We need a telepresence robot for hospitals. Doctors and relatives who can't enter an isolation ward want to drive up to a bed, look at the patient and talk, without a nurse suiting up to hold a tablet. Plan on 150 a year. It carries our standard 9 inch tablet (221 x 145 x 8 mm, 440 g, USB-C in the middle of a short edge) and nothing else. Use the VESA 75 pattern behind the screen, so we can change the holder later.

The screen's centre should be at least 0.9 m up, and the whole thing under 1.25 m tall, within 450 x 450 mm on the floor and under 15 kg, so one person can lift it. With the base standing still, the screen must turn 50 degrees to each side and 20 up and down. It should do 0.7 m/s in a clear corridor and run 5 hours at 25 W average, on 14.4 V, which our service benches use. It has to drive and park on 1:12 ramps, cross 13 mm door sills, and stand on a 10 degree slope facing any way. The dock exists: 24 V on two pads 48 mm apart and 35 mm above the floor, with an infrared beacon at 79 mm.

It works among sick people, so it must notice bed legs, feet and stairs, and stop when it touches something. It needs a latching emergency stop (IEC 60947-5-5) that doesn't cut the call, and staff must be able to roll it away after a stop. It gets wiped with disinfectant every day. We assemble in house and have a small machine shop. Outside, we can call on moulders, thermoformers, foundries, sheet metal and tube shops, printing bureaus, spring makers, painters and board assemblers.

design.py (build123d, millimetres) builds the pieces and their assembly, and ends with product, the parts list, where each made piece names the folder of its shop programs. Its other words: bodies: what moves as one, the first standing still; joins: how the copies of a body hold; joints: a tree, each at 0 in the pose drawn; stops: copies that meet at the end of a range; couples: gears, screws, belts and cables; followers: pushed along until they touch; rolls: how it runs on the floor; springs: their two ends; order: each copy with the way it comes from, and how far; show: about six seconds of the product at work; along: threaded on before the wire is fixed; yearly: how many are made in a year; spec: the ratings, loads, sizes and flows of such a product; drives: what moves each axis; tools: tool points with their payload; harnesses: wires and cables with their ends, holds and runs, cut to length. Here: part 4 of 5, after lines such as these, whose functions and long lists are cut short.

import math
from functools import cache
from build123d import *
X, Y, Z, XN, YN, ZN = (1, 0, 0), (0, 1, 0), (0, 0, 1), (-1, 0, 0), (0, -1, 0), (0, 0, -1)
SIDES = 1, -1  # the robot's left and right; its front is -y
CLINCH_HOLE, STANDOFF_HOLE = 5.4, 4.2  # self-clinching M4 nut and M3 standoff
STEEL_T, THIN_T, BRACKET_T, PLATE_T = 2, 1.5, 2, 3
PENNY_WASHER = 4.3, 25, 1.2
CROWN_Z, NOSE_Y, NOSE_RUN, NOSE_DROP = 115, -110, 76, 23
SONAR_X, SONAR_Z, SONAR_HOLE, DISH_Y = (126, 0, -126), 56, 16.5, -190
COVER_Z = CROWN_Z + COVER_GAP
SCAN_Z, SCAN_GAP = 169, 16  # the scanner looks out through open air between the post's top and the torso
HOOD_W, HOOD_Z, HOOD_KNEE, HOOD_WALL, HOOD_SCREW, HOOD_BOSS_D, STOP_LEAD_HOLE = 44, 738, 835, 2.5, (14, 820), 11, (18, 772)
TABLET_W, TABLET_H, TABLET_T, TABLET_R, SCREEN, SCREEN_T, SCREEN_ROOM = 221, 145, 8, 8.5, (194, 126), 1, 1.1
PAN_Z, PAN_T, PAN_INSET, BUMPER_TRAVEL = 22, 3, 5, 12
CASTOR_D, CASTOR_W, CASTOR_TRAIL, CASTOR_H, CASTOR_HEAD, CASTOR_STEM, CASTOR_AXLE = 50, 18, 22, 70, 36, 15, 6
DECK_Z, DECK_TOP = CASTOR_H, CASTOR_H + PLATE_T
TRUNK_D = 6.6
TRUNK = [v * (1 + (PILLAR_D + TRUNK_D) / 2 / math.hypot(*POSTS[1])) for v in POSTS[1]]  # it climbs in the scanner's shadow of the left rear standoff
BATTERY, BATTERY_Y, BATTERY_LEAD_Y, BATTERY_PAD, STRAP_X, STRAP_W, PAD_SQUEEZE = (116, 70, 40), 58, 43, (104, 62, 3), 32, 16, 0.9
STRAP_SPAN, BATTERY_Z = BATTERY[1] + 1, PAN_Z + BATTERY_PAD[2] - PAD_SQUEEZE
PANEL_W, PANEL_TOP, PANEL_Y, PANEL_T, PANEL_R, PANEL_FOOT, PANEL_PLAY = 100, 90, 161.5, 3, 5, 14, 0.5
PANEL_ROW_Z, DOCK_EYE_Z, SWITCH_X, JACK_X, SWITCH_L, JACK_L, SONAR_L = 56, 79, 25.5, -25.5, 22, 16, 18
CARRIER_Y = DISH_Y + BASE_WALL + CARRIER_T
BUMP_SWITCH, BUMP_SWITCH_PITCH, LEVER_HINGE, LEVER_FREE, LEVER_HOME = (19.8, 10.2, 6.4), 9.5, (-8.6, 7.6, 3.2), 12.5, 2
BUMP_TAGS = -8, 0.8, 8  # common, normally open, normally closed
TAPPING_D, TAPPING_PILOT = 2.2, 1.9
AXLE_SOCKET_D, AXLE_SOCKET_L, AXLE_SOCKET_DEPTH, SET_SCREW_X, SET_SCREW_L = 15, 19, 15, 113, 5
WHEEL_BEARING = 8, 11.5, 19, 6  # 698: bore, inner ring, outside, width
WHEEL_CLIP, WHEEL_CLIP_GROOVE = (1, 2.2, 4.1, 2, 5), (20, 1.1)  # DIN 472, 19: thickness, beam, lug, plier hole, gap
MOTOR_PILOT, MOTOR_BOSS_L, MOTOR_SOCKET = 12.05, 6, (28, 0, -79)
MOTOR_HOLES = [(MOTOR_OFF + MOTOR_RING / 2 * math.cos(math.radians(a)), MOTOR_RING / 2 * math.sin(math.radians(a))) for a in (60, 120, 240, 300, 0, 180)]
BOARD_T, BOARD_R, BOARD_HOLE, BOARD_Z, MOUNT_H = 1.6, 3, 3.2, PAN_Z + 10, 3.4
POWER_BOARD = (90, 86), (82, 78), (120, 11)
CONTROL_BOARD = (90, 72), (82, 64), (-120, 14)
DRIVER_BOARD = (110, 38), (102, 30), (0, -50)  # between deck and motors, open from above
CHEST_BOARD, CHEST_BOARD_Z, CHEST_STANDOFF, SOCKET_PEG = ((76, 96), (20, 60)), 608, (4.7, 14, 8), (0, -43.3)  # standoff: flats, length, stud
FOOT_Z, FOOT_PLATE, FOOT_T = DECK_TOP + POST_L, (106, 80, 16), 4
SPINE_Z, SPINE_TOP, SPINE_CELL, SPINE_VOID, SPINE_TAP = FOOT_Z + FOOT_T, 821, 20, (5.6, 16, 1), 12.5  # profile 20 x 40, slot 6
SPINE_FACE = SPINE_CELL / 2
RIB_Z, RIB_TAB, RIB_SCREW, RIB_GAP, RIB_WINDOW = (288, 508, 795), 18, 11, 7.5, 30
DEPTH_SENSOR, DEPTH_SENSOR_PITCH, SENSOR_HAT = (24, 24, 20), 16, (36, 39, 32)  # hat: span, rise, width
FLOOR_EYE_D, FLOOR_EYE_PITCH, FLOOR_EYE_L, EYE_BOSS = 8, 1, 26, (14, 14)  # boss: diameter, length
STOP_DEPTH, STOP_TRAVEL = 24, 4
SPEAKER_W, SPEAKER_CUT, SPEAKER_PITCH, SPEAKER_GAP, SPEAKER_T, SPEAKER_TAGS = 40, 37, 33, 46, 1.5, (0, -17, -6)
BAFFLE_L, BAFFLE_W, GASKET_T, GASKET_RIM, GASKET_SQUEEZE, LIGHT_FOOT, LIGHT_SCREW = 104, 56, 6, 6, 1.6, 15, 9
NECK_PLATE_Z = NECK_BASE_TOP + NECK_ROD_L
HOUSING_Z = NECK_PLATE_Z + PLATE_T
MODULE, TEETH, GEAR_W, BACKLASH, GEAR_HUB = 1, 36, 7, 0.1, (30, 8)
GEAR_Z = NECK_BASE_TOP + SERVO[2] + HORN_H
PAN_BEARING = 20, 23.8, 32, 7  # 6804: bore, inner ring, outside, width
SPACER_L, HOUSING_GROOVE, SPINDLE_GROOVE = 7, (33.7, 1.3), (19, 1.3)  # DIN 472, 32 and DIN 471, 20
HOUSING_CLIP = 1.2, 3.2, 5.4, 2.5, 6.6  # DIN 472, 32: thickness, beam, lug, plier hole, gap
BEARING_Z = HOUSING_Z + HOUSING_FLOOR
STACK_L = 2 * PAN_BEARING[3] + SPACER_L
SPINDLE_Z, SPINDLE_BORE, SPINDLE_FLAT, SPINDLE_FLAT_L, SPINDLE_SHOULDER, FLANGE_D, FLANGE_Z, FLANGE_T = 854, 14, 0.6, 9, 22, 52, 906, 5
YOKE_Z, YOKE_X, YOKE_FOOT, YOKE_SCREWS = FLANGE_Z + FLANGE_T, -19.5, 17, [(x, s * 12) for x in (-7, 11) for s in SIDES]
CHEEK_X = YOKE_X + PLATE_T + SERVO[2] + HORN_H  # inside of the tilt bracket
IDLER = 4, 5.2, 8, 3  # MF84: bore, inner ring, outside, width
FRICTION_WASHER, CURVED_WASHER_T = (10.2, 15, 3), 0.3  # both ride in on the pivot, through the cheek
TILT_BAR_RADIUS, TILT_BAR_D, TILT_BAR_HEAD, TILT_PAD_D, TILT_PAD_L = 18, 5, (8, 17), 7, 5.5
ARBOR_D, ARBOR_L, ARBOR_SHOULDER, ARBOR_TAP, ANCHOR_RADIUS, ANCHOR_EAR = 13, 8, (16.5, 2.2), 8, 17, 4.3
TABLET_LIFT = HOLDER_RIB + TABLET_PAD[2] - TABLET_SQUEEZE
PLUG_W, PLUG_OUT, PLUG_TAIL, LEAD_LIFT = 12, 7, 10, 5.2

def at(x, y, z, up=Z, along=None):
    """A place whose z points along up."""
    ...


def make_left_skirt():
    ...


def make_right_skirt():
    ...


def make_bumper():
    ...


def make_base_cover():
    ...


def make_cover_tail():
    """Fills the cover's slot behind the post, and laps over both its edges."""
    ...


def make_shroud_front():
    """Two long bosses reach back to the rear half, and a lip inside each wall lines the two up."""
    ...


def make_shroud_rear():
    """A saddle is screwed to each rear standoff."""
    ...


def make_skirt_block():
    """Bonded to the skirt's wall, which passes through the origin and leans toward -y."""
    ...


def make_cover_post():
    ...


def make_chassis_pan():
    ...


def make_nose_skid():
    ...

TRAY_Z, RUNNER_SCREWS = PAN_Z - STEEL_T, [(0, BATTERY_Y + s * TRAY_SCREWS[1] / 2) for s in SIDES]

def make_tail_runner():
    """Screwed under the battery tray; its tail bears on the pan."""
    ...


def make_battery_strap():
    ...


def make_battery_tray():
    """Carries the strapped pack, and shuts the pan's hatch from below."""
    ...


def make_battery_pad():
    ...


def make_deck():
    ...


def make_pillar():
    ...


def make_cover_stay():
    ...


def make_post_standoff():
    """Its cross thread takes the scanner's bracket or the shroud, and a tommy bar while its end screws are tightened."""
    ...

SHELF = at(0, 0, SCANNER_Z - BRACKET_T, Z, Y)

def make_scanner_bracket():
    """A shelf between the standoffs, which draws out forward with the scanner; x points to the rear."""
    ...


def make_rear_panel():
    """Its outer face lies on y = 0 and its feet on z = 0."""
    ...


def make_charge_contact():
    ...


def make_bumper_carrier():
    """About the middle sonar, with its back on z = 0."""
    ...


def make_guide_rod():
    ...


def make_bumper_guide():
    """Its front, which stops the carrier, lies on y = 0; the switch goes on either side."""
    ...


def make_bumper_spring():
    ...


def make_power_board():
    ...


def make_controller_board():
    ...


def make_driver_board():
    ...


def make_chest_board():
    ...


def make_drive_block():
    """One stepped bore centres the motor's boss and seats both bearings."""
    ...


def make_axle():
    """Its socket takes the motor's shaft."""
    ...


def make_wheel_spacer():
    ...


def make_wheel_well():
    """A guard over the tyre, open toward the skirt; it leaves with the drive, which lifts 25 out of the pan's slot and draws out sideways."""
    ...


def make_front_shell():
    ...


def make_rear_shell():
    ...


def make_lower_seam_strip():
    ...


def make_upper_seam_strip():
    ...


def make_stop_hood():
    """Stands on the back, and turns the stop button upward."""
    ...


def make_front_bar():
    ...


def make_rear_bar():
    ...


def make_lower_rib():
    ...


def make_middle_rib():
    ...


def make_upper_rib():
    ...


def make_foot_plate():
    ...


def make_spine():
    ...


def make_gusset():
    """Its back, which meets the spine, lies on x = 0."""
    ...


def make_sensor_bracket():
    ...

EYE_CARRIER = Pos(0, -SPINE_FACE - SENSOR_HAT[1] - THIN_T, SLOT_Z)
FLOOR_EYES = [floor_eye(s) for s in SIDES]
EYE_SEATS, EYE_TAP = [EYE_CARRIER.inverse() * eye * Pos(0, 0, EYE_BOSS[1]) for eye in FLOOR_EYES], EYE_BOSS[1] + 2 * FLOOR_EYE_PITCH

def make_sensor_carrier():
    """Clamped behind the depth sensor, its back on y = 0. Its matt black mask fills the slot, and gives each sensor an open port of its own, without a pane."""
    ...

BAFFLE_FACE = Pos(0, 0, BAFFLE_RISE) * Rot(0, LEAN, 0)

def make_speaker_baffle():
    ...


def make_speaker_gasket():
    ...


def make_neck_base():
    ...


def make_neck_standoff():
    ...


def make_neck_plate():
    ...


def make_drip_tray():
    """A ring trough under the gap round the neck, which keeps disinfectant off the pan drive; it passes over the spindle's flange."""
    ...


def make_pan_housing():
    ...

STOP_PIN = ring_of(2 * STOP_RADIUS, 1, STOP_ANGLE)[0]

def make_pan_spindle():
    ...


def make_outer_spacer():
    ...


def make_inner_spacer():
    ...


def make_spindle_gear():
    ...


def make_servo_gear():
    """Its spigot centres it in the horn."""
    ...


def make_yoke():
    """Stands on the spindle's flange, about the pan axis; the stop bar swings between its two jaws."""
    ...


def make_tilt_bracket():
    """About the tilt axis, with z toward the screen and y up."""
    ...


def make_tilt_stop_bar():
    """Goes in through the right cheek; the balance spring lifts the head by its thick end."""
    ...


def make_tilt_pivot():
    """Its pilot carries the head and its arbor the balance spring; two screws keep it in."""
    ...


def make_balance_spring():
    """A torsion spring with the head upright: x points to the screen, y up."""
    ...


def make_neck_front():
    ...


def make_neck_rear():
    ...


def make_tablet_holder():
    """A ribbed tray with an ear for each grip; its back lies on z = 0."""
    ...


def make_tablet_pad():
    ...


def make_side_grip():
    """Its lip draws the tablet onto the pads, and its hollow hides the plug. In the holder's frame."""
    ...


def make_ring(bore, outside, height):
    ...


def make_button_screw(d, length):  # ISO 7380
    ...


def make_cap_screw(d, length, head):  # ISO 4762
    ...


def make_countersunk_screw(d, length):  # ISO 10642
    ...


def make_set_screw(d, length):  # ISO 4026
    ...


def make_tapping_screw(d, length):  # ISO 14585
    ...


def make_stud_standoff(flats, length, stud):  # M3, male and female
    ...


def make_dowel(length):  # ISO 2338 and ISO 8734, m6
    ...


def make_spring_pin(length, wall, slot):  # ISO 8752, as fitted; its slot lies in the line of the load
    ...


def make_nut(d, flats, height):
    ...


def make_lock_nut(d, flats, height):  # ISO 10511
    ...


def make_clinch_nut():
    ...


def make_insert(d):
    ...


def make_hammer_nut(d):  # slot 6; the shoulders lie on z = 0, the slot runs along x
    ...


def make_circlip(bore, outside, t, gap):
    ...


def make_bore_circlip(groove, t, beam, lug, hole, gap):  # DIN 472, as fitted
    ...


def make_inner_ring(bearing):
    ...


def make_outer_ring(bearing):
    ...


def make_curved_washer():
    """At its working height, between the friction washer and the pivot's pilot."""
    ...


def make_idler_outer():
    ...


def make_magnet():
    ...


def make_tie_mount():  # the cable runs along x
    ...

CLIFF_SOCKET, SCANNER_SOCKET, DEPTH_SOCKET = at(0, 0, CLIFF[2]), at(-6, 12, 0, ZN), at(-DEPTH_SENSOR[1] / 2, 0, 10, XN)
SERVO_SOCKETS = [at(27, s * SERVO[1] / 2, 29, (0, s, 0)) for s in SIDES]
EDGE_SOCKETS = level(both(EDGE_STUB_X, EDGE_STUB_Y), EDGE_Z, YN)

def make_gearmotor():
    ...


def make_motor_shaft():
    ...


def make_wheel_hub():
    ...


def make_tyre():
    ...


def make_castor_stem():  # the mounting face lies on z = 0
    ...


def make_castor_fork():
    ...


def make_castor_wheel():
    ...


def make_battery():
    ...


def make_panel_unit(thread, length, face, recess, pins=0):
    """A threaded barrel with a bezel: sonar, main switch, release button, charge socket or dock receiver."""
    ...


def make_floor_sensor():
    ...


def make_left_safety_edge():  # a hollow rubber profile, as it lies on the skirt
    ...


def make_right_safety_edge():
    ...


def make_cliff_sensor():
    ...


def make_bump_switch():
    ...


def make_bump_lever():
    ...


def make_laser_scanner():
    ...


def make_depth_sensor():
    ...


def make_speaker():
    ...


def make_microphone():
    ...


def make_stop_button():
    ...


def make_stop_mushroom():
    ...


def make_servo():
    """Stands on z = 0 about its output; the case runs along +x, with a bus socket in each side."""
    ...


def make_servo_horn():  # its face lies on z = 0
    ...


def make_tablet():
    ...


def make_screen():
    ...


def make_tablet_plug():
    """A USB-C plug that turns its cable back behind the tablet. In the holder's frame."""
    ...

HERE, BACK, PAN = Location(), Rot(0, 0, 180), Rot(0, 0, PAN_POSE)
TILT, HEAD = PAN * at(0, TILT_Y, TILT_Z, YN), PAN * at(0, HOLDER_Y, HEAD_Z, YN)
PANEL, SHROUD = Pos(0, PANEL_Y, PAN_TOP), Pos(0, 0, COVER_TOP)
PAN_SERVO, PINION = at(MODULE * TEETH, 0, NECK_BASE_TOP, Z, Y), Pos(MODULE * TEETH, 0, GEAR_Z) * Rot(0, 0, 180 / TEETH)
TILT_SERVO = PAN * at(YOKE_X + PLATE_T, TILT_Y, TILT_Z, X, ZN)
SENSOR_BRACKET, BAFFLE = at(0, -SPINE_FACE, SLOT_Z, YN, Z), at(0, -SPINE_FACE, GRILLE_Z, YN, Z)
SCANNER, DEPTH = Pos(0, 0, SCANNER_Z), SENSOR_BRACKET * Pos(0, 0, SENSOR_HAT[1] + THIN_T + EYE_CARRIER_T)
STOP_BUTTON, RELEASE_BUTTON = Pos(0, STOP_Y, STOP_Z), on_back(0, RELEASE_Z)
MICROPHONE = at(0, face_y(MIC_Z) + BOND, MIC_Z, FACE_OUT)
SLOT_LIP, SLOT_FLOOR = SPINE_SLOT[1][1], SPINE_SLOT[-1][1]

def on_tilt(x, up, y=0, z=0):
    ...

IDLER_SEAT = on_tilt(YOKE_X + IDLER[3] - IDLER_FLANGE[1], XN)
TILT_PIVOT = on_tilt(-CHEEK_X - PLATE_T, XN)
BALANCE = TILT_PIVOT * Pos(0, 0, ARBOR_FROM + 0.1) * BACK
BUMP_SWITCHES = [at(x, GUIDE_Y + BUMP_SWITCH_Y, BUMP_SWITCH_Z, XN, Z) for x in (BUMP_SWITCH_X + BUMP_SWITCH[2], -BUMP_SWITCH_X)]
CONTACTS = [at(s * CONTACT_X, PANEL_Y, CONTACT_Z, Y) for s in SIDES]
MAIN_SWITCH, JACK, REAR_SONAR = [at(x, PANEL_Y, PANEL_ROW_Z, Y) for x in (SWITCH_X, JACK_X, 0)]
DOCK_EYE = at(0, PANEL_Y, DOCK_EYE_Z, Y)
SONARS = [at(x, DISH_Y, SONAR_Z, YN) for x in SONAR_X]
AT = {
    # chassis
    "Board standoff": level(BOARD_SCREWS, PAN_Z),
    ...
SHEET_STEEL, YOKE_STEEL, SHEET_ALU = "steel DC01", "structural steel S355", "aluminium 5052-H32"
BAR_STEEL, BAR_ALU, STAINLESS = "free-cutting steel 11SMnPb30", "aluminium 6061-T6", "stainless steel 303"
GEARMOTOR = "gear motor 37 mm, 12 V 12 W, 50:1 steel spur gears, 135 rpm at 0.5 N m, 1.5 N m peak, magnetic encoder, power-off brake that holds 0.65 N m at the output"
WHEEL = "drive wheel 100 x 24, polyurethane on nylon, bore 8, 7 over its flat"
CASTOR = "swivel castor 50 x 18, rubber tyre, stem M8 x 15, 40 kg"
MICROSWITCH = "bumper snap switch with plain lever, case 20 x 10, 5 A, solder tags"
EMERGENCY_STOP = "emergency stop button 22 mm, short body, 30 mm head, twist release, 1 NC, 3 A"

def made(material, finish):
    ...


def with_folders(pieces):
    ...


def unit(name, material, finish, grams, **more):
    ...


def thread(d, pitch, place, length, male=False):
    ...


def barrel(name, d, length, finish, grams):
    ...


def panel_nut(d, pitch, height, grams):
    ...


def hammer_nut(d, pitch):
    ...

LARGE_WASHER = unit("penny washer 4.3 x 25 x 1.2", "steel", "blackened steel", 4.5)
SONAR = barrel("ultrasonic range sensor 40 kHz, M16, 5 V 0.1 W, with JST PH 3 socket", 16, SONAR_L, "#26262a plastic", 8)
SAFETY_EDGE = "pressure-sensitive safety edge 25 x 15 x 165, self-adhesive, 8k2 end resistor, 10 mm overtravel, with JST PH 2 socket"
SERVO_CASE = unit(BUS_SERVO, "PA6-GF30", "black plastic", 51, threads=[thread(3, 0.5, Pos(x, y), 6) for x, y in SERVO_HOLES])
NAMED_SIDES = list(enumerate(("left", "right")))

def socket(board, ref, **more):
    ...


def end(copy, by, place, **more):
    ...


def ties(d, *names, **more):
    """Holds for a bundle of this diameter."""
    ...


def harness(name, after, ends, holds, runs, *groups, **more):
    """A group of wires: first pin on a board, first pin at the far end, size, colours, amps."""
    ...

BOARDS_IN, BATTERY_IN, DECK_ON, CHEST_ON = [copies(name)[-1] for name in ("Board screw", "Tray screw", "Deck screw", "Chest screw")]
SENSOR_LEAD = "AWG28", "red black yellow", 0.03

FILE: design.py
HARNESSES = [
    harness("Front sensors", BOARDS_IN,
            {"board": socket("Controller", "J3"),
             **{f"cliff{k}": end(f"Cliff sensor-{k}", "JST PH 3", AT["Cliff sensor"][k - 1] * CLIFF_SOCKET) for k in (1, 2)},
             **{f"sonar{k}": end(f"Sonar-{k}", "JST PH 3", place * at(0, 0, -SONAR_L, ZN), keyed="by the branch's length, and labelled") for k, place in enumerate(SONARS, 1)},
             **{f"bump{k}": end(f"Bump switch-{k}", "solder", place * at(sum(BUMP_TAGS[:2]) / 2, -9.3, BUMP_SWITCH[2] / 2, YN), pitch=BUMP_TAGS[1] - BUMP_TAGS[0])
                for k, place in enumerate(BUMP_SWITCHES, 1)}},
            {**ties(4.2, "lane", "nose"), **ties(2.8, "inner left", "inner right", "front left", "front right")},
            [["board", 60, [-92, -26, 54], "lane"],
             {"via": ["lane", 120, [-66, -78, 30], [-14, -82, 30], "nose"], "cover": "braid"},
             ["nose", 80, [0, -136, 58], "sonar2"],
             *[run for k, s, inner, tie in ((1, 1, "inner left", "front left"), (2, -1, "inner right", "front right")) for run in (
                 ["nose", 65, [s * 14, -129, 30], inner, 65, [s * 74, -130, 30], tie],
                 [inner, 80, [s * 70, -150, 36], [s * 85, -162, 46], f"bump{k}"],
                 [tie, 90, [s * 124, -120, 40], [s * 126, -134, 60], f"sonar{2 * k - 1}"],
                 [tie, 100, [s * 126, -132, 31], [s * 134, -154, 36], [s * 148, -158, 52], f"cliff{k}"])]],
            *[(f"board.{1 + 3 * k}", f"{far}.1", *SENSOR_LEAD) for k, far in enumerate(("cliff1", "cliff2", "sonar1", "sonar2", "sonar3"))],
            *[(f"board.{14 + 2 * k}", f"bump{k}.1", "AWG28", "black white", 0.01) for k in (1, 2)]),
    *[harness(f"{side.title()} motor", BOARDS_IN,
              {"board": socket("Driver", f"J{3 + k}", keyed="labelled left and right"),
               "motor": end(f"Gearmotor-{k + 1}", "JST XH 8", AT["Gearmotor"][k] * at(*MOTOR_SOCKET, X), keyed="labelled left and right")}, {},
              [{"via": ["board", 105, [SIDES[k] * 30, -62, 84], [SIDES[k] * 22, -78, 104], "motor"], "cover": "braid"}],
              ("board.1", "motor.1", "AWG24 silicone", "red white", 1), ("board.3", "motor.3", "AWG26 silicone", "orange brown", 0.2),
              ("board.5", "motor.5", "AWG26 silicone", "black blue yellow green", 0.02)) for k, side in NAMED_SIDES],
    harness("Motor supply", BOARDS_IN, {"power": socket("Power", "J4"), "driver": socket("Driver", "J1")}, {},
            [{"via": ["power", 90, [78, -12, 63], [46, -30, 63], "driver"], "cover": "twisted"}],
            ("power.1", "driver.1", "AWG18", "red", 2.4), ("power.2", "driver.2", "AWG22", "blue yellow", 0.4), ("power.4", "driver.4", "AWG18", "black", 2.4)),
    harness("Logic link", BOARDS_IN, {"power": socket("Power", "J6"), "board": socket("Controller", "J1")}, ties(3.6, "link left", "link right"),
            [["power", 110, [112, -10, 58], [94, 6, 52], [68, 0, 38], "link left", 80, "link right", 85, [-58, 6, 38], [-78, 10, 57], "board"]],
            ("power.1", "board.1", "AWG26", "red black", 0.5), ("power.3", "board.3", "AWG26", "orange yellow green blue violet grey white brown", 0.01)),
    harness("Driver link", BOARDS_IN, {"board": socket("Controller", "J2"), "driver": socket("Driver", "J2")}, {},
            [["board", 90, [-78, -10, 57], [-44, -30, 57], "driver"]],
            ("board.1", "driver.1", "AWG28", "red black brown orange yellow green blue violet grey white brown orange", 0.02)),

    harness("Battery", BATTERY_IN,
            {"power": socket("Power", "J1"), "sense": socket("Power", "J7"),
             **{name: end("Battery-1", "lead", at(BATTERY[0] / 2, BATTERY_LEAD_Y, BATTERY_Z + z, X), pitch=pitch) for name, z, pitch in (("pack", 32, 2.5), ("thermistor", 25, 1.5))}}, {},
            [["power", 145, [94, 18, 86], [118, 26, 84], [100, 42, 66], "pack"],  # loops, so that the pack is lowered before it is unplugged
             ["sense", 150, [98, 49, 56], [134, 49, 62], [100, 47, 66], "thermistor"]],
            ("power.1", "pack.1", "AWG18 silicone", "black red", 4), ("sense.1", "thermistor.1", "AWG26 silicone", "white black", 0.01)),
    harness("Rear panel", DECK_ON,
            {"main": socket("Power", "J2"), "charge": socket("Power", "J3"),
             "switch": end("Main switch-1", "solder", MAIN_SWITCH * at(0, 0, -SWITCH_L, ZN), pitch=6),
             "jack": end("Charge socket-1", "solder", JACK * at(0, 0, -JACK_L, ZN), pitch=5),
             **{f"dock{k}": end(f"Charge contact-{k}", "ring M4", place * at(0, 0, -PANEL_T - 3.2, (-s, 0, 0), ZN)) for k, (s, place) in enumerate(zip(SIDES, CONTACTS), 1)}},
            ties(4.8, "panel", "rear left"),
            [["switch", 54, [20, 121, 68], "panel"], ["jack", 80, [-12, 128, 60], [8, 118, 76], "panel"],
             ["dock1", 85, [8, 140, 38], [10, 120, 66], "panel"], ["dock2", 90, [-4, 140, 38], [7, 120, 66], "panel"],
             ["panel", 70, [26, 68, 79], "rear left"], ["rear left", 85, [100, 50, 78], "main"], ["rear left", 70, [86, 52, 76], "charge"]],
            ("main.1", "switch.1", "AWG18", "red orange", 4), ("charge.1", "jack.1", "AWG22", "red black", 2),
            ("charge.3", "dock1.1", "AWG22", "red", 2), ("charge.4", "dock2.1", "AWG22", "black", 2)),
    harness("Rear sensors", DECK_ON,
            {"board": socket("Controller", "J4"), "eye": end("Dock receiver-1", "lead", DOCK_EYE * at(0, 0, -JACK_L, ZN), pitch=1),
             "sonar": end("Rear sonar-1", "JST PH 3", REAR_SONAR * at(0, 0, -SONAR_L, ZN), keyed="by the branch's length, and labelled"),
             **{f"cliff{k}": end(f"Cliff sensor-{k}", "JST PH 3", AT["Cliff sensor"][k - 1] * CLIFF_SOCKET, keyed="labelled left and right") for k in range(3, 7)},
             **{f"edge{k + 1}": end(f"{side.title()} safety edge-1", "JST PH 2", EDGE_SOCKETS[k], keyed="labelled left and right") for k, side in NAMED_SIDES}},
            {**ties(4, "rear", "rear right"), **ties(2.8, "tail"), **ties(1.6, "flank")},
            [["board", 70, [-88, 54, 74], "rear right", 70, [-26, 68, 79], "rear", 110, [-4, 118, 92], [26, 112, 92], "tail", 58, "flank", 100, [140, 80, 78], [160, 69, 58], "cliff5"],
             ["board", 110, [-110, 52, 62], [-152, 66, 60], "cliff6"],
             ["rear", 58, [-6, 124, 82], "eye"], ["rear", 60, [-8, 122, 70], "sonar"],
             ["tail", 115, [80, 112, 84], [74, 138, 82], [57, 143, 60], "cliff3"], ["tail", 125, [92, 112, 96], [84, 134, 86], [78, 136, 62], "edge1"],
             ["rear", 105, [-22, 130, 80], [-48, 141, 70], "cliff4"], ["rear", 138, [-30, 128, 92], [-72, 136, 84], [-78, 136, 62], "edge2"]],
            *[(f"board.{1 + 3 * k}", f"{far}.1", *SENSOR_LEAD) for k, far in enumerate(("cliff3", "cliff4", "cliff5", "cliff6", "eye", "sonar"))],
            *[(f"board.{17 + 2 * k}", f"edge{k}.1", "AWG28", "black white", 0.01) for k in (1, 2)]),
    harness("Scanner", DECK_ON, {"board": socket("Controller", "J5"), "scanner": end("Laser scanner-1", "JST PH 4", SCANNER * SCANNER_SOCKET)}, ties(2, "deck"),
            [["scanner", 105, [-18, 8, 92], "deck", 110, [-125, -4, 72], "board"]], ("board.1", "scanner.1", "AWG28", "red black yellow white", 0.2)),
    harness("Trunk", DECK_ON,
            {"power": socket("Power", "J5"), "board": socket("Controller", "J6"),
             "supply": socket("Chest", "J1", after=CHEST_ON), "link": socket("Chest", "J2", after=CHEST_ON)},
            {**ties(5.2, "deck left"), **ties(2.2, "deck right", "deck middle"), **ties(TRUNK_D, "foot", "hip", "waist", after=CHEST_ON),
             **{name: {"tie": "Post standoff-2", "at": [*TRUNK, z], "along": Z} for name, z in (("post", CROWN_Z - 9), ("lid", SCAN_Z - SCAN_GAP))},
             "hem": {"tie": "Post standoff-2", "at": [TRUNK[0] + 1, TRUNK[1] + 0.5, FOOT_Z - 10], "along": [0.14, 0.07, 1]}},
            [["power", 85, [84, -32, 80], [66, -26, 80], "deck left", 48, "post"],
             {"via": ["board", 90, [-112, -8, 72], "deck right", 92, "deck middle", 68, [44, 34, 78], [54, 30, 90], "post"], "cover": "twisted"},
             {"via": ["post", 47, "lid", 27.1, "hem", 123, [57, 27.5, 192], [44, 33, 224], [14, 28, 248], "foot", 80, "hip", 126, "waist"], "cover": "braid"},
             ["waist", 80, "supply"], {"via": ["waist", 85, "link"], "cover": "twisted"}],
            *[(f"power.{k + k // 4}", f"supply.{k}", *wire) for k, wire in enumerate((("AWG20", "red", 2.2), ("AWG24", "yellow", 0.07), ("AWG20", "orange", 1.5),
                                                                                     ("AWG20", "black", 2.2), ("AWG24", "yellow", 0.07), ("AWG20", "black", 1.5)), 1)],
            *[(f"power.{4 * k}", f"link.{3 + k}", "AWG26", "blue", 0.4) for k in (1, 2)], ("board.1", "link.1", "AWG26", "green black white", 0.01)),
    harness("Slot sensors", CHEST_ON,
            {"board": socket("Chest", "J3"), "floor": socket("Chest", "J10"), "sensor": end("Depth sensor-1", "JST PH 4", DEPTH * DEPTH_SOCKET),
             **{f"eye{k}": end(f"Floor sensor-{k}", "JST SH 3", place * Pos(0, 0, FLOOR_EYE_L), keyed="labelled left and right") for k, place in enumerate(FLOOR_EYES, 1)}},
            {**ties(2.3, "slot", "eyes"), **ties(3.4, "depth")},
            [["sensor", 112, [22, -54, 316], [30, -12, 336], "slot", 62, "depth", 140, [22, 16, 478], [14, 20, 508], "board"],
             ["depth", 130, [22, 16, 478], [16, 20, 508], "eyes", 75, [52, 18, 570], "floor"],
             ["eye1", 92, [20, -30, 392], "depth"], ["eye2", 106, [0, -30, 392], "depth"]],
            ("board.1", "sensor.1", "AWG26", "red black yellow white", 0.3), *[(f"floor.{3 * k - 2}", f"eye{k}.1", *SENSOR_LEAD) for k in (1, 2)]),
    harness("Speakers", CHEST_ON,
            {"board": socket("Chest", "J7"), **{f"speaker{k}": end(f"Speaker-{k}", "solder", place * at(*SPEAKER_TAGS, YN), pitch=7) for k, place in enumerate(AT["Speaker"], 1)}},
            ties(2.4, "speakers"),
            [{"via": ["speaker1", 110, [36, -25, 733], "speakers"], "cover": "twisted"}, {"via": ["speaker2", 80, [32, -25, 702], "speakers"], "cover": "twisted"},
             ["speakers", 65, [46, 12, 643], "board"]],
            *[(f"board.{2 * k - 1}", f"speaker{k}.1", "AWG26", "red black", 0.3) for k in (1, 2)]),
    harness("Neck", "@tablet",
            {"usb": socket("Chest", "J4"), **{name: socket("Chest", ref, keyed="one bus: either socket serves") for name, ref in (("bus1", "J5"), ("bus2", "J6"))},
             "tilt": end("Tilt servo-1", "JST EH 3", TILT_SERVO * SERVO_SOCKETS[0]), "pan": end("Pan servo-1", "JST EH 3", PAN_SERVO * SERVO_SOCKETS[1]),
             "tablet": end("Tablet-1", "USB-C", HEAD * at(TABLET_W / 2 - PLUG_TAIL, 0, LEAD_LIFT, XN), drawn="Tablet plug-1")},
            {**ties(5.2, "chest", "collar"), **ties(4.6, "neck"), **ties(3.2, "head")},
            [["usb", 53, "chest", 66, "collar", 190, [0, 18, 820], [0, 2, 858], [0, 2, 908], "neck", 135, [-4, -8, 1003], [2, -36, 1030], "head", 70, "tablet"],
             ["bus1", 55, "chest"], ["bus2", 55, "chest"], ["collar", 125, [14, 22, 804], [56, 28, 823], "pan"], ["neck", 29, [6, 9, 954], "tilt"]],
            *[(f"{near}.1", f"{far}.1", "AWG24 silicone", "black red white", 0.8) for near, far in (("bus1", "tilt"), ("bus2", "pan"))],
            cables=[{"kind": "black USB robot cable", "d": 3, "from": "usb", "to": "tablet", "amps": 1.5}]),
    harness("Microphone", "@front shell", {"board": socket("Chest", "J8"), "capsule": end("Microphone-1", "lead", MICROPHONE * at(0, 0, -7, ZN), pitch=1)}, ties(1.6, "microphone"),
            [{"via": ["capsule", 85, [-20, -25, 630], "microphone", 70, [-46, 8, 590], "board"], "cover": "twisted"}], ("board.1", "capsule.1", "AWG28", "white black", 0.01)),
    harness("Stop", "Stop button-1",  # screwed to the button while its hood lies open on the bench; untied, as it comes off with the shell
            {"board": socket("Chest", "J9"), "button": end("Stop button-1", "screw", STOP_BUTTON * at(0, 0, -STOP_DEPTH, ZN), pitch=6),
             "release": end("Release button-1", "solder", RELEASE_BUTTON * at(0, 0, -JACK_L, ZN), pitch=5)}, {},
            [{"via": ["board", 265, [-30, 46, 660], [-10, 44, 752], [0, 60, STOP_LEAD_HOLE[1]], [0, 72, 805], "button"], "cover": "twisted"},
             {"via": ["board", 150, [-44, 44, 650], [-36, 32, 700], [-6, 30, 702], "release"], "cover": "twisted"}],
            ("board.1", "button.1", "AWG24", "yellow yellow", 0.07), ("board.4", "release.1", "AWG26", "blue blue", 0.4)),
]

if __name__ == "__main__":
    assembly = Compound(children=[
        Pos(0, 0, PAN_Z) * make_chassis_pan(),  # Chassis pan-1
        *[place * make_ring(3, STANDOFF_HOLE, BOARD_Z - PAN_Z) for place in AT["Board standoff"]],  # Board standoff
        Pos(*POWER_BOARD[2], BOARD_Z) * make_power_board(),  # Power board-1
        Pos(*CONTROL_BOARD[2], BOARD_Z) * make_controller_board(),  # Controller board-1
        Pos(*DRIVER_BOARD[2], BOARD_Z) * make_driver_board(),  # Driver board-1
        *[place * make_button_screw(3, 6) for place in AT["Board screw"]],  # Board screw
        *[place * make_castor_stem() for place in AT["Castor stem"]],  # Castor stem
        *[place * make_castor_fork() for place in AT["Castor fork"]],  # Castor fork
        *[place * make_castor_wheel() for place in AT["Castor wheel"]],  # Castor wheel
        *[place * make_lock_nut(8, 13, 6.8) for place in AT["Castor nut"]],  # Castor nut
        *[place * make_nose_skid() for place in AT["Nose skid"]],  # Nose skid
        *[place * make_button_screw(4, 10) for place in AT["Skid screw"]],  # Skid screw
        Pos(0, BATTERY_Y, TRAY_Z) * make_battery_tray(),  # Battery tray-1
        *[place * make_clinch_nut() for place in AT["Tray nut"]],  # Tray nut
        *[place * make_button_screw(4, 8) for place in AT["Tray screw"]],  # Tray screw
        HERE * make_tail_runner(),  # Tail runner-1
        *[place * make_clinch_nut() for place in AT["Runner nut"]],  # Runner nut
        *[place * make_button_screw(4, 8) for place in AT["Runner screw"]],  # Runner screw
        Pos(0, BATTERY_Y, BATTERY_Z) * make_battery(),  # Battery-1
        *[place * make_battery_pad() for place in AT["Battery pad"]],  # Battery pad
        *[place * make_battery_strap() for place in AT["Battery strap"]],  # Battery strap
        *[place * make_clinch_nut() for place in AT["Strap nut"]],  # Strap nut
        *[place * make_button_screw(4, 8) for place in AT["Strap screw"]],  # Strap screw
        *[place * make_cliff_sensor() for place in AT["Cliff sensor"]],  # Cliff sensor
        *[place * make_cap_screw(2, 5, 3.8) for place in AT["Cliff screw"]],  # Cliff screw
        PANEL * make_rear_panel(),  # Rear panel-1
        *[place * make_insert(4) for place in AT["Panel insert"]],  # Panel insert
        *[place * make_button_screw(4, 10) for place in AT["Panel screw"]],  # Panel screw
        *[place * make_charge_contact() for place in AT["Charge contact"]],  # Charge contact
        *[place * make_nut(4, 7, 3.2) for place in AT["Contact nut"]],  # Contact nut
        *[place * make_nut(4, 7, 3.2) for place in AT["Terminal nut"]],  # Terminal nut
        MAIN_SWITCH * make_panel_unit(16, SWITCH_L, 12, 0.5),  # Main switch-1
        JACK * make_panel_unit(12, JACK_L, 5.7, 10),  # Charge socket-1
        DOCK_EYE * make_panel_unit(12, JACK_L, 8, 1),  # Dock receiver-1
        REAR_SONAR * make_panel_unit(16, SONAR_L, 14, 0.8, pins=3),  # Rear sonar-1
        *[place * make_nut(16, 19, 3) for place in AT["Rear sonar nut"]],  # Rear sonar nut
        *[place * make_nut(16, 19, 3) for place in AT["Switch nut"]],  # Switch nut
        *[place * make_nut(12, 14, 2.5) for place in AT["Socket nut"]],  # Socket nut
        *[place * make_pillar() for place in AT["Pillar"]],  # Pillar
        *[place * make_button_screw(5, 12) for place in AT["Pillar screw"]],  # Pillar screw
        Pos(0, 0, DECK_Z) * make_deck(),  # Deck-1
        *[place * make_button_screw(5, 12) for place in AT["Deck screw"]],  # Deck screw
        *[place * make_post_standoff() for place in AT["Post standoff"]],  # Post standoff
        *[place * make_button_screw(5, 12) for place in AT["Post screw"]],  # Post screw
        SHELF * make_scanner_bracket(),  # Scanner bracket-1
        *[place * make_button_screw(4, 10) for place in AT["Shelf screw"]],  # Shelf screw
        SCANNER * make_laser_scanner(),  # Laser scanner-1
        *[place * make_button_screw(3, 10) for place in AT["Scanner screw"]],  # Scanner screw
        *[place * make_lock_nut(3, 5.5, 2.4) for place in AT["Scanner nut"]],  # Scanner nut
        HERE * make_bumper(),  # Bumper-1
        *[place * make_panel_unit(16, SONAR_L, 14, 0.8, pins=3) for place in AT["Sonar"]],  # Sonar
        *[place * make_nut(16, 19, 3) for place in AT["Sonar nut"]],  # Sonar nut
        at(0, CARRIER_Y, SONAR_Z, YN) * make_bumper_carrier(),  # Bumper carrier-1
        *[place * make_guide_rod() for place in AT["Guide rod"]],  # Guide rod
        *[place * make_countersunk_screw(4, 12) for place in AT["Carrier screw"]],  # Carrier screw
        *[place * make_ring(*PENNY_WASHER) for place in AT["Rod washer"]],  # Rod washer
        *[place * make_button_screw(4, 10) for place in AT["Rod screw"]],  # Rod screw
        *[place * make_cap_screw(4, 6, 7) for place in AT["Spring seat screw"]],  # Spring seat screw
        *[place * make_bumper_spring() for place in AT["Bumper spring"]],  # Bumper spring
        *[place * make_bumper_guide() for place in AT["Bumper guide"]],  # Bumper guide
        *[place * make_insert(4) for place in AT["Guide insert"]],  # Guide insert
        *[place * make_button_screw(4, 10) for place in AT["Guide screw"]],  # Guide screw
        *[place * make_bump_switch() for place in AT["Bump switch"]],  # Bump switch
        *[place * make_bump_lever() for place in AT["Bump lever"]],  # Bump lever
        *[place * make_tapping_screw(TAPPING_D, 13) for place in AT["Bump switch screw"]],  # Bump switch screw
        HERE * make_left_skirt(),  # Left skirt-1
        HERE * make_right_skirt(),  # Right skirt-1
        HERE * make_left_safety_edge(),  # Left safety edge-1
        HERE * make_right_safety_edge(),  # Right safety edge-1
        *[place * make_skirt_block() for place in AT["Skirt block"]],  # Skirt block
        *[place * make_insert(4) for place in AT["Block insert"]],  # Block insert
        *[place * make_button_screw(4, 10) for place in AT["Skirt screw"]],  # Skirt screw
        HERE * make_base_cover(),  # Base cover-1
        *[place * make_cover_post() for place in AT["Cover post"]],  # Cover post
        *[place * make_insert(4) for place in AT["Cover insert"]],  # Cover insert
        *[place * make_button_screw(4, 10) for place in AT["Cover screw"]],  # Cover screw
        *[place * make_magnet() for place in AT["Post magnet"]],  # Post magnet
        *[place * make_magnet() for place in AT["Cover magnet"]],  # Cover magnet
        *[place * make_cover_stay() for place in AT["Cover stay"]],  # Cover stay
        *[place * make_button_screw(4, 10) for place in AT["Stay screw"]],  # Stay screw
        Pos(0, 0, COVER_Z) * make_cover_tail(),  # Cover tail-1
        *[place * make_button_screw(4, 12) for place in AT["Tail screw"]],  # Tail screw
        SHROUD * make_shroud_front(),  # Shroud front-1
        *[place * make_insert(3) for place in AT["Shroud insert"]],  # Shroud insert
        SHROUD * make_shroud_rear(),  # Shroud rear-1
        *[place * make_button_screw(3, 10) for place in AT["Shroud screw"]],  # Shroud screw
        *[place * make_button_screw(4, 16) for place in AT["Saddle screw"]],  # Saddle screw
        *[place * make_drive_block() for place in AT["Drive block"]],  # Drive block
        *[place * make_dowel(10) for place in AT["Drive dowel"]],  # Drive dowel
        *[place * make_button_screw(4, 12) for place in AT["Drive screw"]],  # Drive screw
        *[place * make_outer_ring(WHEEL_BEARING) for place in AT["Wheel bearing outer"]],  # Wheel bearing outer
        *[place * make_inner_ring(WHEEL_BEARING) for place in AT["Wheel bearing inner"]],  # Wheel bearing inner
        *[place * make_bore_circlip(WHEEL_CLIP_GROOVE[0], *WHEEL_CLIP) for place in AT["Wheel circlip"]],  # Wheel circlip
        *[place * make_axle() for place in AT["Axle"]],  # Axle
        *[place * make_set_screw(4, SET_SCREW_L) for place in AT["Axle set screw"]],  # Axle set screw
        *[place * make_gearmotor() for place in AT["Gearmotor"]],  # Gearmotor
        *[place * make_motor_shaft() for place in AT["Motor shaft"]],  # Motor shaft
        *[place * make_cap_screw(3, 45, 5.5) for place in AT["Motor screw"]],  # Motor screw
        *[place * make_wheel_spacer() for place in AT["Wheel spacer"]],  # Wheel spacer
        *[place * make_wheel_hub() for place in AT["Wheel hub"]],  # Wheel hub
        *[place * make_tyre() for place in AT["Tyre"]],  # Tyre
        *[place * make_ring(4.3, 12, 1) for place in AT["Wheel washer"]],  # Wheel washer
        *[place * make_button_screw(4, 10) for place in AT["Wheel screw"]],  # Wheel screw
        *[place * make_wheel_well() for place in AT["Wheel well"]],  # Wheel well
        *[place * make_button_screw(3, 8) for place in AT["Well screw"]],  # Well screw
        Pos(0, 0, FOOT_Z) * make_foot_plate(),  # Foot plate-1
        *[place * make_button_screw(5, 12) for place in AT["Foot screw"]],  # Foot screw
        Pos(0, 0, SPINE_Z) * make_spine(),  # Spine-1
        *[place * make_button_screw(5, 14) for place in AT["Spine screw"]],  # Spine screw
        *[place * make_gusset() for place in AT["Gusset"]],  # Gusset
        *[place * make_clinch_nut() for place in AT["Gusset nut"]],  # Gusset nut
        *[place * make_button_screw(4, 8) for place in AT["Gusset screw"]],  # Gusset screw
        *[place * make_button_screw(4, 6) for place in AT["Gusset slot screw"]],  # Gusset slot screw
        *[place * make_hammer_nut(4) for place in AT["Slot nut"]],  # Slot nut
        Pos(0, 0, RIB_Z[0]) * make_lower_rib(),  # Lower rib-1
        Pos(0, 0, RIB_Z[1]) * make_middle_rib(),  # Middle rib-1
        Pos(0, 0, RIB_Z[2]) * make_upper_rib(),  # Upper rib-1
        *[place * make_clinch_nut() for place in AT["Rib nut"]],  # Rib nut
        *[place * make_button_screw(4, 16) for place in AT["Rib screw"]],  # Rib screw
        SENSOR_BRACKET * make_sensor_bracket(),  # Sensor bracket-1
        EYE_CARRIER * make_sensor_carrier(),  # Sensor carrier-1
        *[place * make_floor_sensor() for place in AT["Floor sensor"]],  # Floor sensor
        *[place * make_nut(FLOOR_EYE_D, 11, 3) for place in AT["Floor sensor nut"]],  # Floor sensor nut
        DEPTH * make_depth_sensor(),  # Depth sensor-1
        *[place * make_button_screw(3, 10) for place in AT["Sensor screw"]],  # Sensor screw
        BAFFLE * make_speaker_baffle(),  # Speaker baffle-1
        *[place * make_speaker() for place in AT["Speaker"]],  # Speaker
        *[place * make_button_screw(3, 8) for place in AT["Speaker screw"]],  # Speaker screw
        *[place * make_lock_nut(3, 5.5, 2.4) for place in AT["Speaker nut"]],  # Speaker nut
        BAFFLE * BAFFLE_FACE * Pos(0, 0, -GASKET_SQUEEZE / 2) * make_speaker_gasket(),  # Speaker gasket-1
        *[place * make_button_screw(4, 16) for place in AT["Bracket screw"]],  # Bracket screw
        at(0, SPINE_FACE - SLOT_FLOOR + CHEST_STANDOFF[1], CHEST_BOARD_Z, Y, XN) * make_chest_board(),  # Chest board-1
        *[place * make_stud_standoff(*CHEST_STANDOFF) for place in AT["Chest standoff"]],  # Chest standoff
        *[place * make_button_screw(3, 6) for place in AT["Chest screw"]],  # Chest screw
        HERE * make_front_shell(),  # Front shell-1
        *[place * make_front_bar() for place in AT["Front bar"]],  # Front bar
        *[place * make_insert(4) for place in AT["Bar insert"]],  # Bar insert
        *[place * make_button_screw(4, 8) for place in AT["Front shell screw"]],  # Front shell screw
        *[place * make_lower_seam_strip() for place in AT["Lower seam strip"]],  # Lower seam strip
        *[place * make_upper_seam_strip() for place in AT["Upper seam strip"]],  # Upper seam strip
        *[place * make_insert(3) for place in AT["Seam insert"]],  # Seam insert
        *[place * make_button_screw(3, 8) for place in AT["Seam screw"]],  # Seam screw
        MICROPHONE * make_microphone(),  # Microphone-1
        BACK * make_rear_shell(),  # Rear shell-1
        *[place * make_rear_bar() for place in AT["Rear bar"]],  # Rear bar
        *[place * make_button_screw(4, 16) for place in AT["Rear shell screw"]],  # Rear shell screw
        RELEASE_BUTTON * make_panel_unit(12, JACK_L, 9, 0.5),  # Release button-1
        *[place * make_nut(12, 14, 2.5) for place in AT["Release nut"]],  # Release nut
        HERE * make_stop_hood(),  # Stop hood-1
        *[place * make_insert(4) for place in AT["Hood insert"]],  # Hood insert
        *[place * make_button_screw(4, 10) for place in AT["Hood screw"]],  # Hood screw
        STOP_BUTTON * make_stop_button(),  # Stop button-1
        STOP_BUTTON * make_stop_mushroom(),  # Stop mushroom-1
        STOP_BUTTON * at(0, 0, -HOOD_WALL, ZN) * make_nut(22, 26, 5),  # Stop nut-1
        Pos(0, 0, SPINE_TOP) * make_neck_base(),  # Neck base-1
        *[place * make_button_screw(5, 14) for place in AT["Neck base screw"]],  # Neck base screw
        *[place * make_neck_standoff() for place in AT["Neck standoff"]],  # Neck standoff
        *[place * make_button_screw(4, 12) for place in AT["Neck standoff screw"]],  # Neck standoff screw
        PAN_SERVO * make_servo(),  # Pan servo-1
        PINION * make_servo_horn(),  # Pan horn-1
        *[place * make_button_screw(3, 8) for place in AT["Pan servo screw"]],  # Pan servo screw
        PINION * make_servo_gear(),  # Servo gear-1
        *[place * make_button_screw(3, 10) for place in AT["Gear screw"]],  # Gear screw
        Pos(0, 0, NECK_PLATE_Z) * make_neck_plate(),  # Neck plate-1
        *[place * make_button_screw(4, 12) for place in AT["Neck plate screw"]],  # Neck plate screw
        Pos(0, 0, HOUSING_Z) * make_drip_tray(),  # Drip tray-1
        *[place * make_button_screw(3, 16) for place in AT["Drip tray screw"]],  # Drip tray screw
        Pos(0, 0, HOUSING_Z) * make_pan_housing(),  # Pan housing-1
        *[place * make_button_screw(3, 8) for place in AT["Housing screw"]],  # Housing screw
        *[place * make_outer_ring(PAN_BEARING) for place in AT["Pan bearing outer"]],  # Pan bearing outer
        *[place * make_inner_ring(PAN_BEARING) for place in AT["Pan bearing inner"]],  # Pan bearing inner
        Pos(0, 0, BEARING_Z + PAN_BEARING[3]) * make_outer_spacer(),  # Outer spacer-1
        Pos(0, 0, BEARING_Z + PAN_BEARING[3]) * make_inner_spacer(),  # Inner spacer-1
        Pos(0, 0, BEARING_Z + STACK_L) * make_bore_circlip(HOUSING_GROOVE[0], *HOUSING_CLIP),  # Housing circlip-1
        at(0, 0, BEARING_Z, ZN) * make_circlip(SPINDLE_GROOVE[0], 23.6, 1.2, 3),  # Spindle circlip-1
        PAN * Pos(0, 0, BEARING_Z) * make_pan_spindle(),  # Pan spindle-1
        PAN * at(*STOP_PIN, YOKE_Z, ZN) * make_dowel(8),  # Pan stop pin-1
        PAN * Pos(0, 0, GEAR_Z) * make_spindle_gear(),  # Spindle gear-1
        PAN * at(0, SPINDLE_FLAT - PAN_BEARING[0] / 2 - SET_SCREW_L, GEAR_Z - GEAR_HUB[1] / 2, YN) * make_set_screw(4, SET_SCREW_L),  # Gear set screw-1
        PAN * Pos(0, 0, YOKE_Z) * make_yoke(),  # Yoke-1
        *[place * make_button_screw(3, 8) for place in AT["Yoke screw"]],  # Yoke screw
        TILT_SERVO * make_servo(),  # Tilt servo-1
        on_tilt(CHEEK_X, X) * make_servo_horn(),  # Tilt horn-1
        *[place * make_countersunk_screw(3, 8) for place in AT["Tilt servo screw"]],  # Tilt servo screw
        IDLER_SEAT * make_idler_outer(),  # Idler outer-1
        IDLER_SEAT * make_inner_ring(IDLER),  # Idler inner-1
        on_tilt(YOKE_X, XN) * make_ring(*FRICTION_WASHER),  # Friction washer-1
        on_tilt(YOKE_X - FRICTION_WASHER[2], XN) * make_curved_washer(),  # Spring washer-1
        on_tilt(-CHEEK_X, X, -TILT_BAR_RADIUS) * make_tilt_stop_bar(),  # Tilt stop bar-1
        *[place * make_button_screw(3, 8) for place in AT["Stop bar screw"]],  # Stop bar screw
        on_tilt(0.2 - CHEEK_X, X, -TILT_BAR_RADIUS) * make_ring(TILT_BAR_D - 0.3, TILT_PAD_D, TILT_PAD_L),  # Tilt stop pad-1
        PAN * make_neck_front(),  # Neck front-1
        *[place * make_insert(3) for place in AT["Neck insert"]],  # Neck insert
        PAN * make_neck_rear(),  # Neck rear-1
        *[place * make_cap_screw(3, 10, 5.5) for place in AT["Neck screw"]],  # Neck screw
        TILT * make_tilt_bracket(),  # Tilt bracket-1
        *[place * make_button_screw(3, 6) for place in AT["Horn screw"]],  # Horn screw
        TILT_PIVOT * make_tilt_pivot(),  # Tilt pivot-1
        *[place * make_cap_screw(2, 5, 3.8) for place in AT["Tilt pivot screw"]],  # Tilt pivot screw
        on_tilt(YOKE_X + PLATE_T, XN, ANCHOR_RADIUS) * make_spring_pin(16, 0.6, 0.36),  # Anchor pin-1
        BALANCE * make_balance_spring(),  # Balance spring-1
        *[place * make_ring(*PENNY_WASHER) for place in AT["Arbor washer"]],  # Arbor washer
        *[place * make_button_screw(4, 8) for place in AT["Arbor screw"]],  # Arbor screw
        HEAD * make_tablet_holder(),  # Tablet holder-1
        *[place * make_insert(4) for place in AT["Holder insert"]],  # Holder insert
        *[place * make_button_screw(4, 10) for place in AT["Holder screw"]],  # Holder screw
        *[place * make_tablet_pad() for place in AT["Tablet pad"]],  # Tablet pad
        HEAD * Pos(0, 0, TABLET_LIFT) * make_tablet(),  # Tablet-1
        HEAD * Pos(0, 0, TABLET_LIFT + TABLET_T) * make_screen(),  # Screen-1
        HEAD * make_tablet_plug(),  # Tablet plug-1
        *[place * make_side_grip() for place in AT["Side grip"]],  # Side grip
        *[place * make_insert(3) for place in AT["Grip insert"]],  # Grip insert
        *[place * make_button_screw(3, 10) for place in AT["Grip screw"]],  # Grip screw
        *[place * make_tie_mount() for place in AT["Tie mount"]],  # Tie mount
    ])

product = {
    "name": "Hospital telepresence robot",
    "yearly": 150,
    "pieces": with_folders({  # screws in tapped metal take medium thread lock
        "Chassis pan": made(SHEET_STEEL, "dark grey paint"),
        "Board standoff": {"bought": "STANDOFF M3x10"},
        "Power board": made("FR4", "green plastic"),
        "Controller board": made("FR4", "green plastic"),
        "Driver board": made("FR4", "green plastic"),
        "Board screw": {"bought": "ISO7380 M3x6"},
        "Castor stem": unit(CASTOR, "steel", "zinc steel", 34, threads=[thread(8, 1.25, HERE, CASTOR_STEM, male=True)]),
        "Castor fork": unit(CASTOR, "steel", "zinc steel", 57),
        "Castor wheel": unit(CASTOR, "rubber", "grey rubber", 32),
        "Castor nut": {"bought": "ISO7040 M8"},
        "Nose skid": made("acetal (POM)", "black plastic"),
        "Skid screw": {"bought": "ISO7380 M4x10"},
        "Battery tray": made(SHEET_STEEL, "zinc steel"),
        "Tray nut": {"bought": "CLINCH M4"},
        "Tray screw": {"bought": "ISO7380 M4x8"},
        "Tail runner": made("acetal (POM)", "black plastic"),
        "Runner nut": {"bought": "CLINCH M4"},
        "Runner screw": {"bought": "ISO7380 M4x8"},
        "Battery": unit("lithium-ion battery pack 4S3P, 14.4 V 10 Ah, 15 A, with protection board and thermistor", "PVC", "blue plastic", 660),
        "Battery pad": made("foam", "black foam"),
        "Battery strap": made(SHEET_STEEL, "zinc steel"),
        "Strap nut": {"bought": "CLINCH M4"},
        "Strap screw": {"bought": "ISO7380 M4x8"},
        "Cliff sensor": unit("infrared cliff sensor 5 V 0.1 W, with JST PH 3 socket", "ABS", "black plastic", 3),
        "Cliff screw": {"bought": "ISO4762 M2x5"},
        "Rear panel": made("PA12", "black plastic"),
        "Panel insert": {"bought": "INSERT M4x8"},
        "Panel screw": {"bought": "ISO7380 M4x10"},
        "Charge contact": made("phosphor bronze", "nickel"),
        "Contact nut": {"bought": "ISO4032 M4"},
        "Terminal nut": {"bought": "ISO4032 M4"},
        "Main switch": barrel("latching push switch 16 mm, 24 V 10 A", 16, SWITCH_L, "stainless steel", 14),
        "Charge socket": barrel("DC barrel socket 5.5 x 2.5, M12, 24 V 5 A", 12, JACK_L, "black plastic", 4),
        "Dock receiver": barrel("infrared dock beacon receiver, M12, 5 V", 12, JACK_L, "black plastic", 3),
        "Rear sonar": SONAR,

        "Rear sonar nut": panel_nut(16, 1, 3, 2),
        "Switch nut": panel_nut(16, 1, 3, 2),
        "Socket nut": panel_nut(12, 1, 2.5, 1),
        "Pillar": made(BAR_STEEL, "zinc steel"),
        "Pillar screw": {"bought": "ISO7380 M5x12"},
        "Deck": made(SHEET_STEEL, "zinc steel"),
        "Deck screw": {"bought": "ISO7380 M5x12"},
        "Post standoff": made(BAR_STEEL, "blackened steel"),
        "Post screw": {"bought": "ISO7380 M5x12"},
        "Scanner bracket": made(SHEET_ALU, "aluminium"),
        "Shelf screw": {"bought": "ISO7380 M4x10"},
        "Laser scanner": unit("laser scanner, 360 degrees, 12 m, class 1, 5 V 0.9 W", "PC", "black plastic", 45),
        "Scanner screw": {"bought": "ISO7380 M3x10"},
        "Scanner nut": {"bought": "ISO10511 M3"},
        "Bumper": made("ABS", "#101012 plastic"),
        "Sonar": SONAR,
        "Sonar nut": panel_nut(16, 1, 3, 2),
        "Bumper carrier": made(SHEET_ALU, "aluminium"),
        "Guide rod": made(STAINLESS, "stainless steel"),
        "Carrier screw": {"bought": "ISO10642 M4x12"},
        "Rod washer": LARGE_WASHER,
        "Rod screw": {"bought": "ISO7380 M4x10"},
        "Spring seat screw": {"bought": "ISO4762 M4x6"},
        "Bumper spring": made("stainless steel 304", "stainless steel"),
        "Bumper guide": made("PA12", "black plastic"),
        "Guide insert": {"bought": "INSERT M4x8"},
        "Guide screw": {"bought": "ISO7380 M4x10"},
        "Bump switch": unit(MICROSWITCH, "pbt", "black plastic", 1.6),
        "Bump lever": unit(MICROSWITCH, "stainless steel 301", "stainless steel", 0.15),
        "Bump switch screw": {"bought": "TAPPING 2.2x13"},
        "Left skirt": made("ABS", "#101012 plastic"),
        "Right skirt": made("ABS", "#101012 plastic"),
        "Left safety edge": unit(SAFETY_EDGE + ", left-hand", "rubber", "black rubber", 35),
        "Right safety edge": unit(SAFETY_EDGE + ", right-hand", "rubber", "black rubber", 35),
        "Skirt block": made("ABS", "black plastic"),
        "Block insert": {"bought": "INSERT M4x8"},
        "Skirt screw": {"bought": "ISO7380 M4x10"},
        "Base cover": made("ABS", "white plastic"),
        "Cover post": made("ABS", "white plastic"),
        "Cover insert": {"bought": "INSERT M4x8"},
        "Cover screw": {"bought": "ISO7380 M4x10"},
        "Post magnet": {"bought": "MAGNET 8x3"},
        "Cover magnet": {"bought": "MAGNET 8x3"},
        "Cover stay": made(BAR_ALU, "aluminium"),
        "Stay screw": {"bought": "ISO7380 M4x10"},
        "Cover tail": made("ABS", "white plastic"),
        "Tail screw": {"bought": "ISO7380 M4x12"},
        "Shroud front": made("PA12", "#101012 paint"),
        "Shroud insert": {"bought": "INSERT M3x5"},
        "Shroud rear": made("PA12", "#101012 paint"),
        "Shroud screw": {"bought": "ISO7380 M3x10", "finish": "blackened steel"},
        "Saddle screw": {"bought": "ISO7380 M4x16", "finish": "blackened steel"},
        "Drive block": made(BAR_ALU, "aluminium"),
        "Drive dowel": {"bought": "ISO2338 3x10"},
        "Drive screw": {"bought": "ISO7380 M4x12"},
        "Wheel bearing outer": {"bought": "BEARING 698"},
        "Wheel bearing inner": {"bought": "BEARING 698"},
        "Wheel circlip": unit("internal circlip DIN 472, 19 x 1", "spring steel", "blackened steel", 0.8, flexible=True),
        "Axle": made(STAINLESS, "stainless steel"),
        "Axle set screw": {"bought": "ISO4026 M4x5"},
        "Gearmotor": unit(GEARMOTOR, "steel", "zinc steel", 268, threads=[thread(3, 0.5, Pos(x, y), -5) for x, y in MOTOR_HOLES]),
        "Motor shaft": unit(GEARMOTOR, "steel", "steel", 7),
        "Motor screw": {"bought": "ISO4762 M3x45"},
        "Wheel spacer": made(STAINLESS, "stainless steel"),
        "Wheel hub": unit(WHEEL, "PA6", "light grey plastic", 60),
        "Tyre": unit(WHEEL, "TPU", "dark grey rubber", 70),
        "Wheel washer": unit("large washer ISO 7093 M4", "steel", "zinc steel", 0.8),
        "Wheel screw": {"bought": "ISO7380 M4x10"},
        "Wheel well": made("ABS", "black plastic"),
        "Well screw": {"bought": "ISO7380 M3x8"},
        "Foot plate": made(SHEET_ALU, "aluminium"),
        "Foot screw": {"bought": "ISO7380 M5x12"},
        "Spine": made("aluminium 6063-T6", "aluminium"),
        "Spine screw": {"bought": "ISO7380 M5x14"},
        "Gusset": made(SHEET_ALU, "aluminium"),
        "Gusset nut": {"bought": "CLINCH M4"},
        "Gusset screw": {"bought": "ISO7380 M4x8"},
        "Gusset slot screw": {"bought": "ISO7380 M4x6"},
        "Slot nut": hammer_nut(4, 0.7),
        "Lower rib": made(SHEET_ALU, "aluminium"),
        "Middle rib": made(SHEET_ALU, "aluminium"),
        "Upper rib": made(SHEET_ALU, "aluminium"),
        "Rib nut": {"bought": "CLINCH M4"},
        "Rib screw": {"bought": "ISO7380 M4x16"},
        "Sensor bracket": made(SHEET_ALU, "aluminium"),
        "Sensor carrier": {**made("PA12", "black plastic"), "threads": [thread(FLOOR_EYE_D, FLOOR_EYE_PITCH, seat, -EYE_TAP) for seat in EYE_SEATS]},
        "Floor sensor": unit("infrared time-of-flight range sensor, 1.2 m, 5 degree beam, 100 Hz, M8, 5 V 0.1 W, with JST SH 3 socket", "PA6", "black plastic", 2,
                             threads=[thread(FLOOR_EYE_D, FLOOR_EYE_PITCH, HERE, FLOOR_EYE_L, male=True)]),
        "Floor sensor nut": panel_nut(FLOOR_EYE_D, FLOOR_EYE_PITCH, 3, 1.4),
        "Depth sensor": unit("infrared time-of-flight depth sensor 24 x 24 x 20, 70 x 60 degrees, serial, 5 V 1.5 W", "aluminium", "black paint", 20,
                             threads=[thread(3, 0.5, Pos(0, s * DEPTH_SENSOR_PITCH / 2), 7) for s in SIDES]),
        "Sensor screw": {"bought": "ISO7380 M3x10"},
        "Speaker baffle": made(SHEET_ALU, "aluminium"),
        "Speaker": unit("voice loudspeaker, square frame 40, 8 ohm, 3 W", "steel", "blackened steel", 44),
        "Speaker screw": {"bought": "ISO7380 M3x8"},
        "Speaker nut": {"bought": "ISO10511 M3"},
        "Speaker gasket": made("foam", "black foam"),
        "Bracket screw": {"bought": "ISO7380 M4x16"},
        "Chest board": made("FR4", "green plastic"),
        "Chest standoff": unit("hexagon standoff M3 x 14, male and female, 4.7 across flats", "brass", "nickel", 2.2,
                               threads=[thread(3, 0.5, HERE, -CHEST_STANDOFF[2], male=True), thread(3, 0.5, Pos(0, 0, CHEST_STANDOFF[1]), -CHEST_STANDOFF[2])]),
        "Chest screw": {"bought": "ISO7380 M3x6"},
        "Front shell": made("ABS", "white plastic"),
        "Front bar": made("ABS", "white plastic"),
        "Bar insert": {"bought": "INSERT M4x8"},
        "Front shell screw": {"bought": "ISO7380 M4x8"},
        "Lower seam strip": made("PA12", "white plastic"),
        "Upper seam strip": made("PA12", "white plastic"),
        "Seam insert": {"bought": "INSERT M3x5"},
        "Seam screw": {"bought": "ISO7380 M3x8"},
        "Microphone": unit("electret microphone 6 mm in a flanged rubber holder, with leads, -42 dB", "rubber", "black rubber", 1.5),
        "Rear shell": made("ABS", "white plastic"),
        "Rear bar": made("ABS", "white plastic"),
        "Rear shell screw": {"bought": "ISO7380 M4x16"},
        "Release button": barrel("momentary push button 12 mm, 1 NO, 24 V 2 A", 12, JACK_L, "stainless steel", 6),
        "Release nut": panel_nut(12, 1, 2.5, 1),
        "Stop hood": made("PA12", "white paint"),
        "Hood insert": {"bought": "INSERT M4x8"},
        "Hood screw": {"bought": "ISO7380 M4x10"},
        "Stop button": unit(EMERGENCY_STOP, "PA6", "yellow plastic", 18, threads=[thread(22, 1.5, HERE, -13, male=True)]),
        "Stop mushroom": unit(EMERGENCY_STOP, "PA6", "red plastic", 8),
        "Stop nut": unit(EMERGENCY_STOP, "PA6", "grey plastic", 2, threads=[thread(22, 1.5, HERE, 5)]),
        "Neck base": made(SHEET_ALU, "aluminium"),
        "Neck base screw": {"bought": "ISO7380 M5x14"},
        "Neck standoff": made(BAR_ALU, "aluminium"),
        "Neck standoff screw": {"bought": "ISO7380 M4x12"},
        "Pan servo": SERVO_CASE,
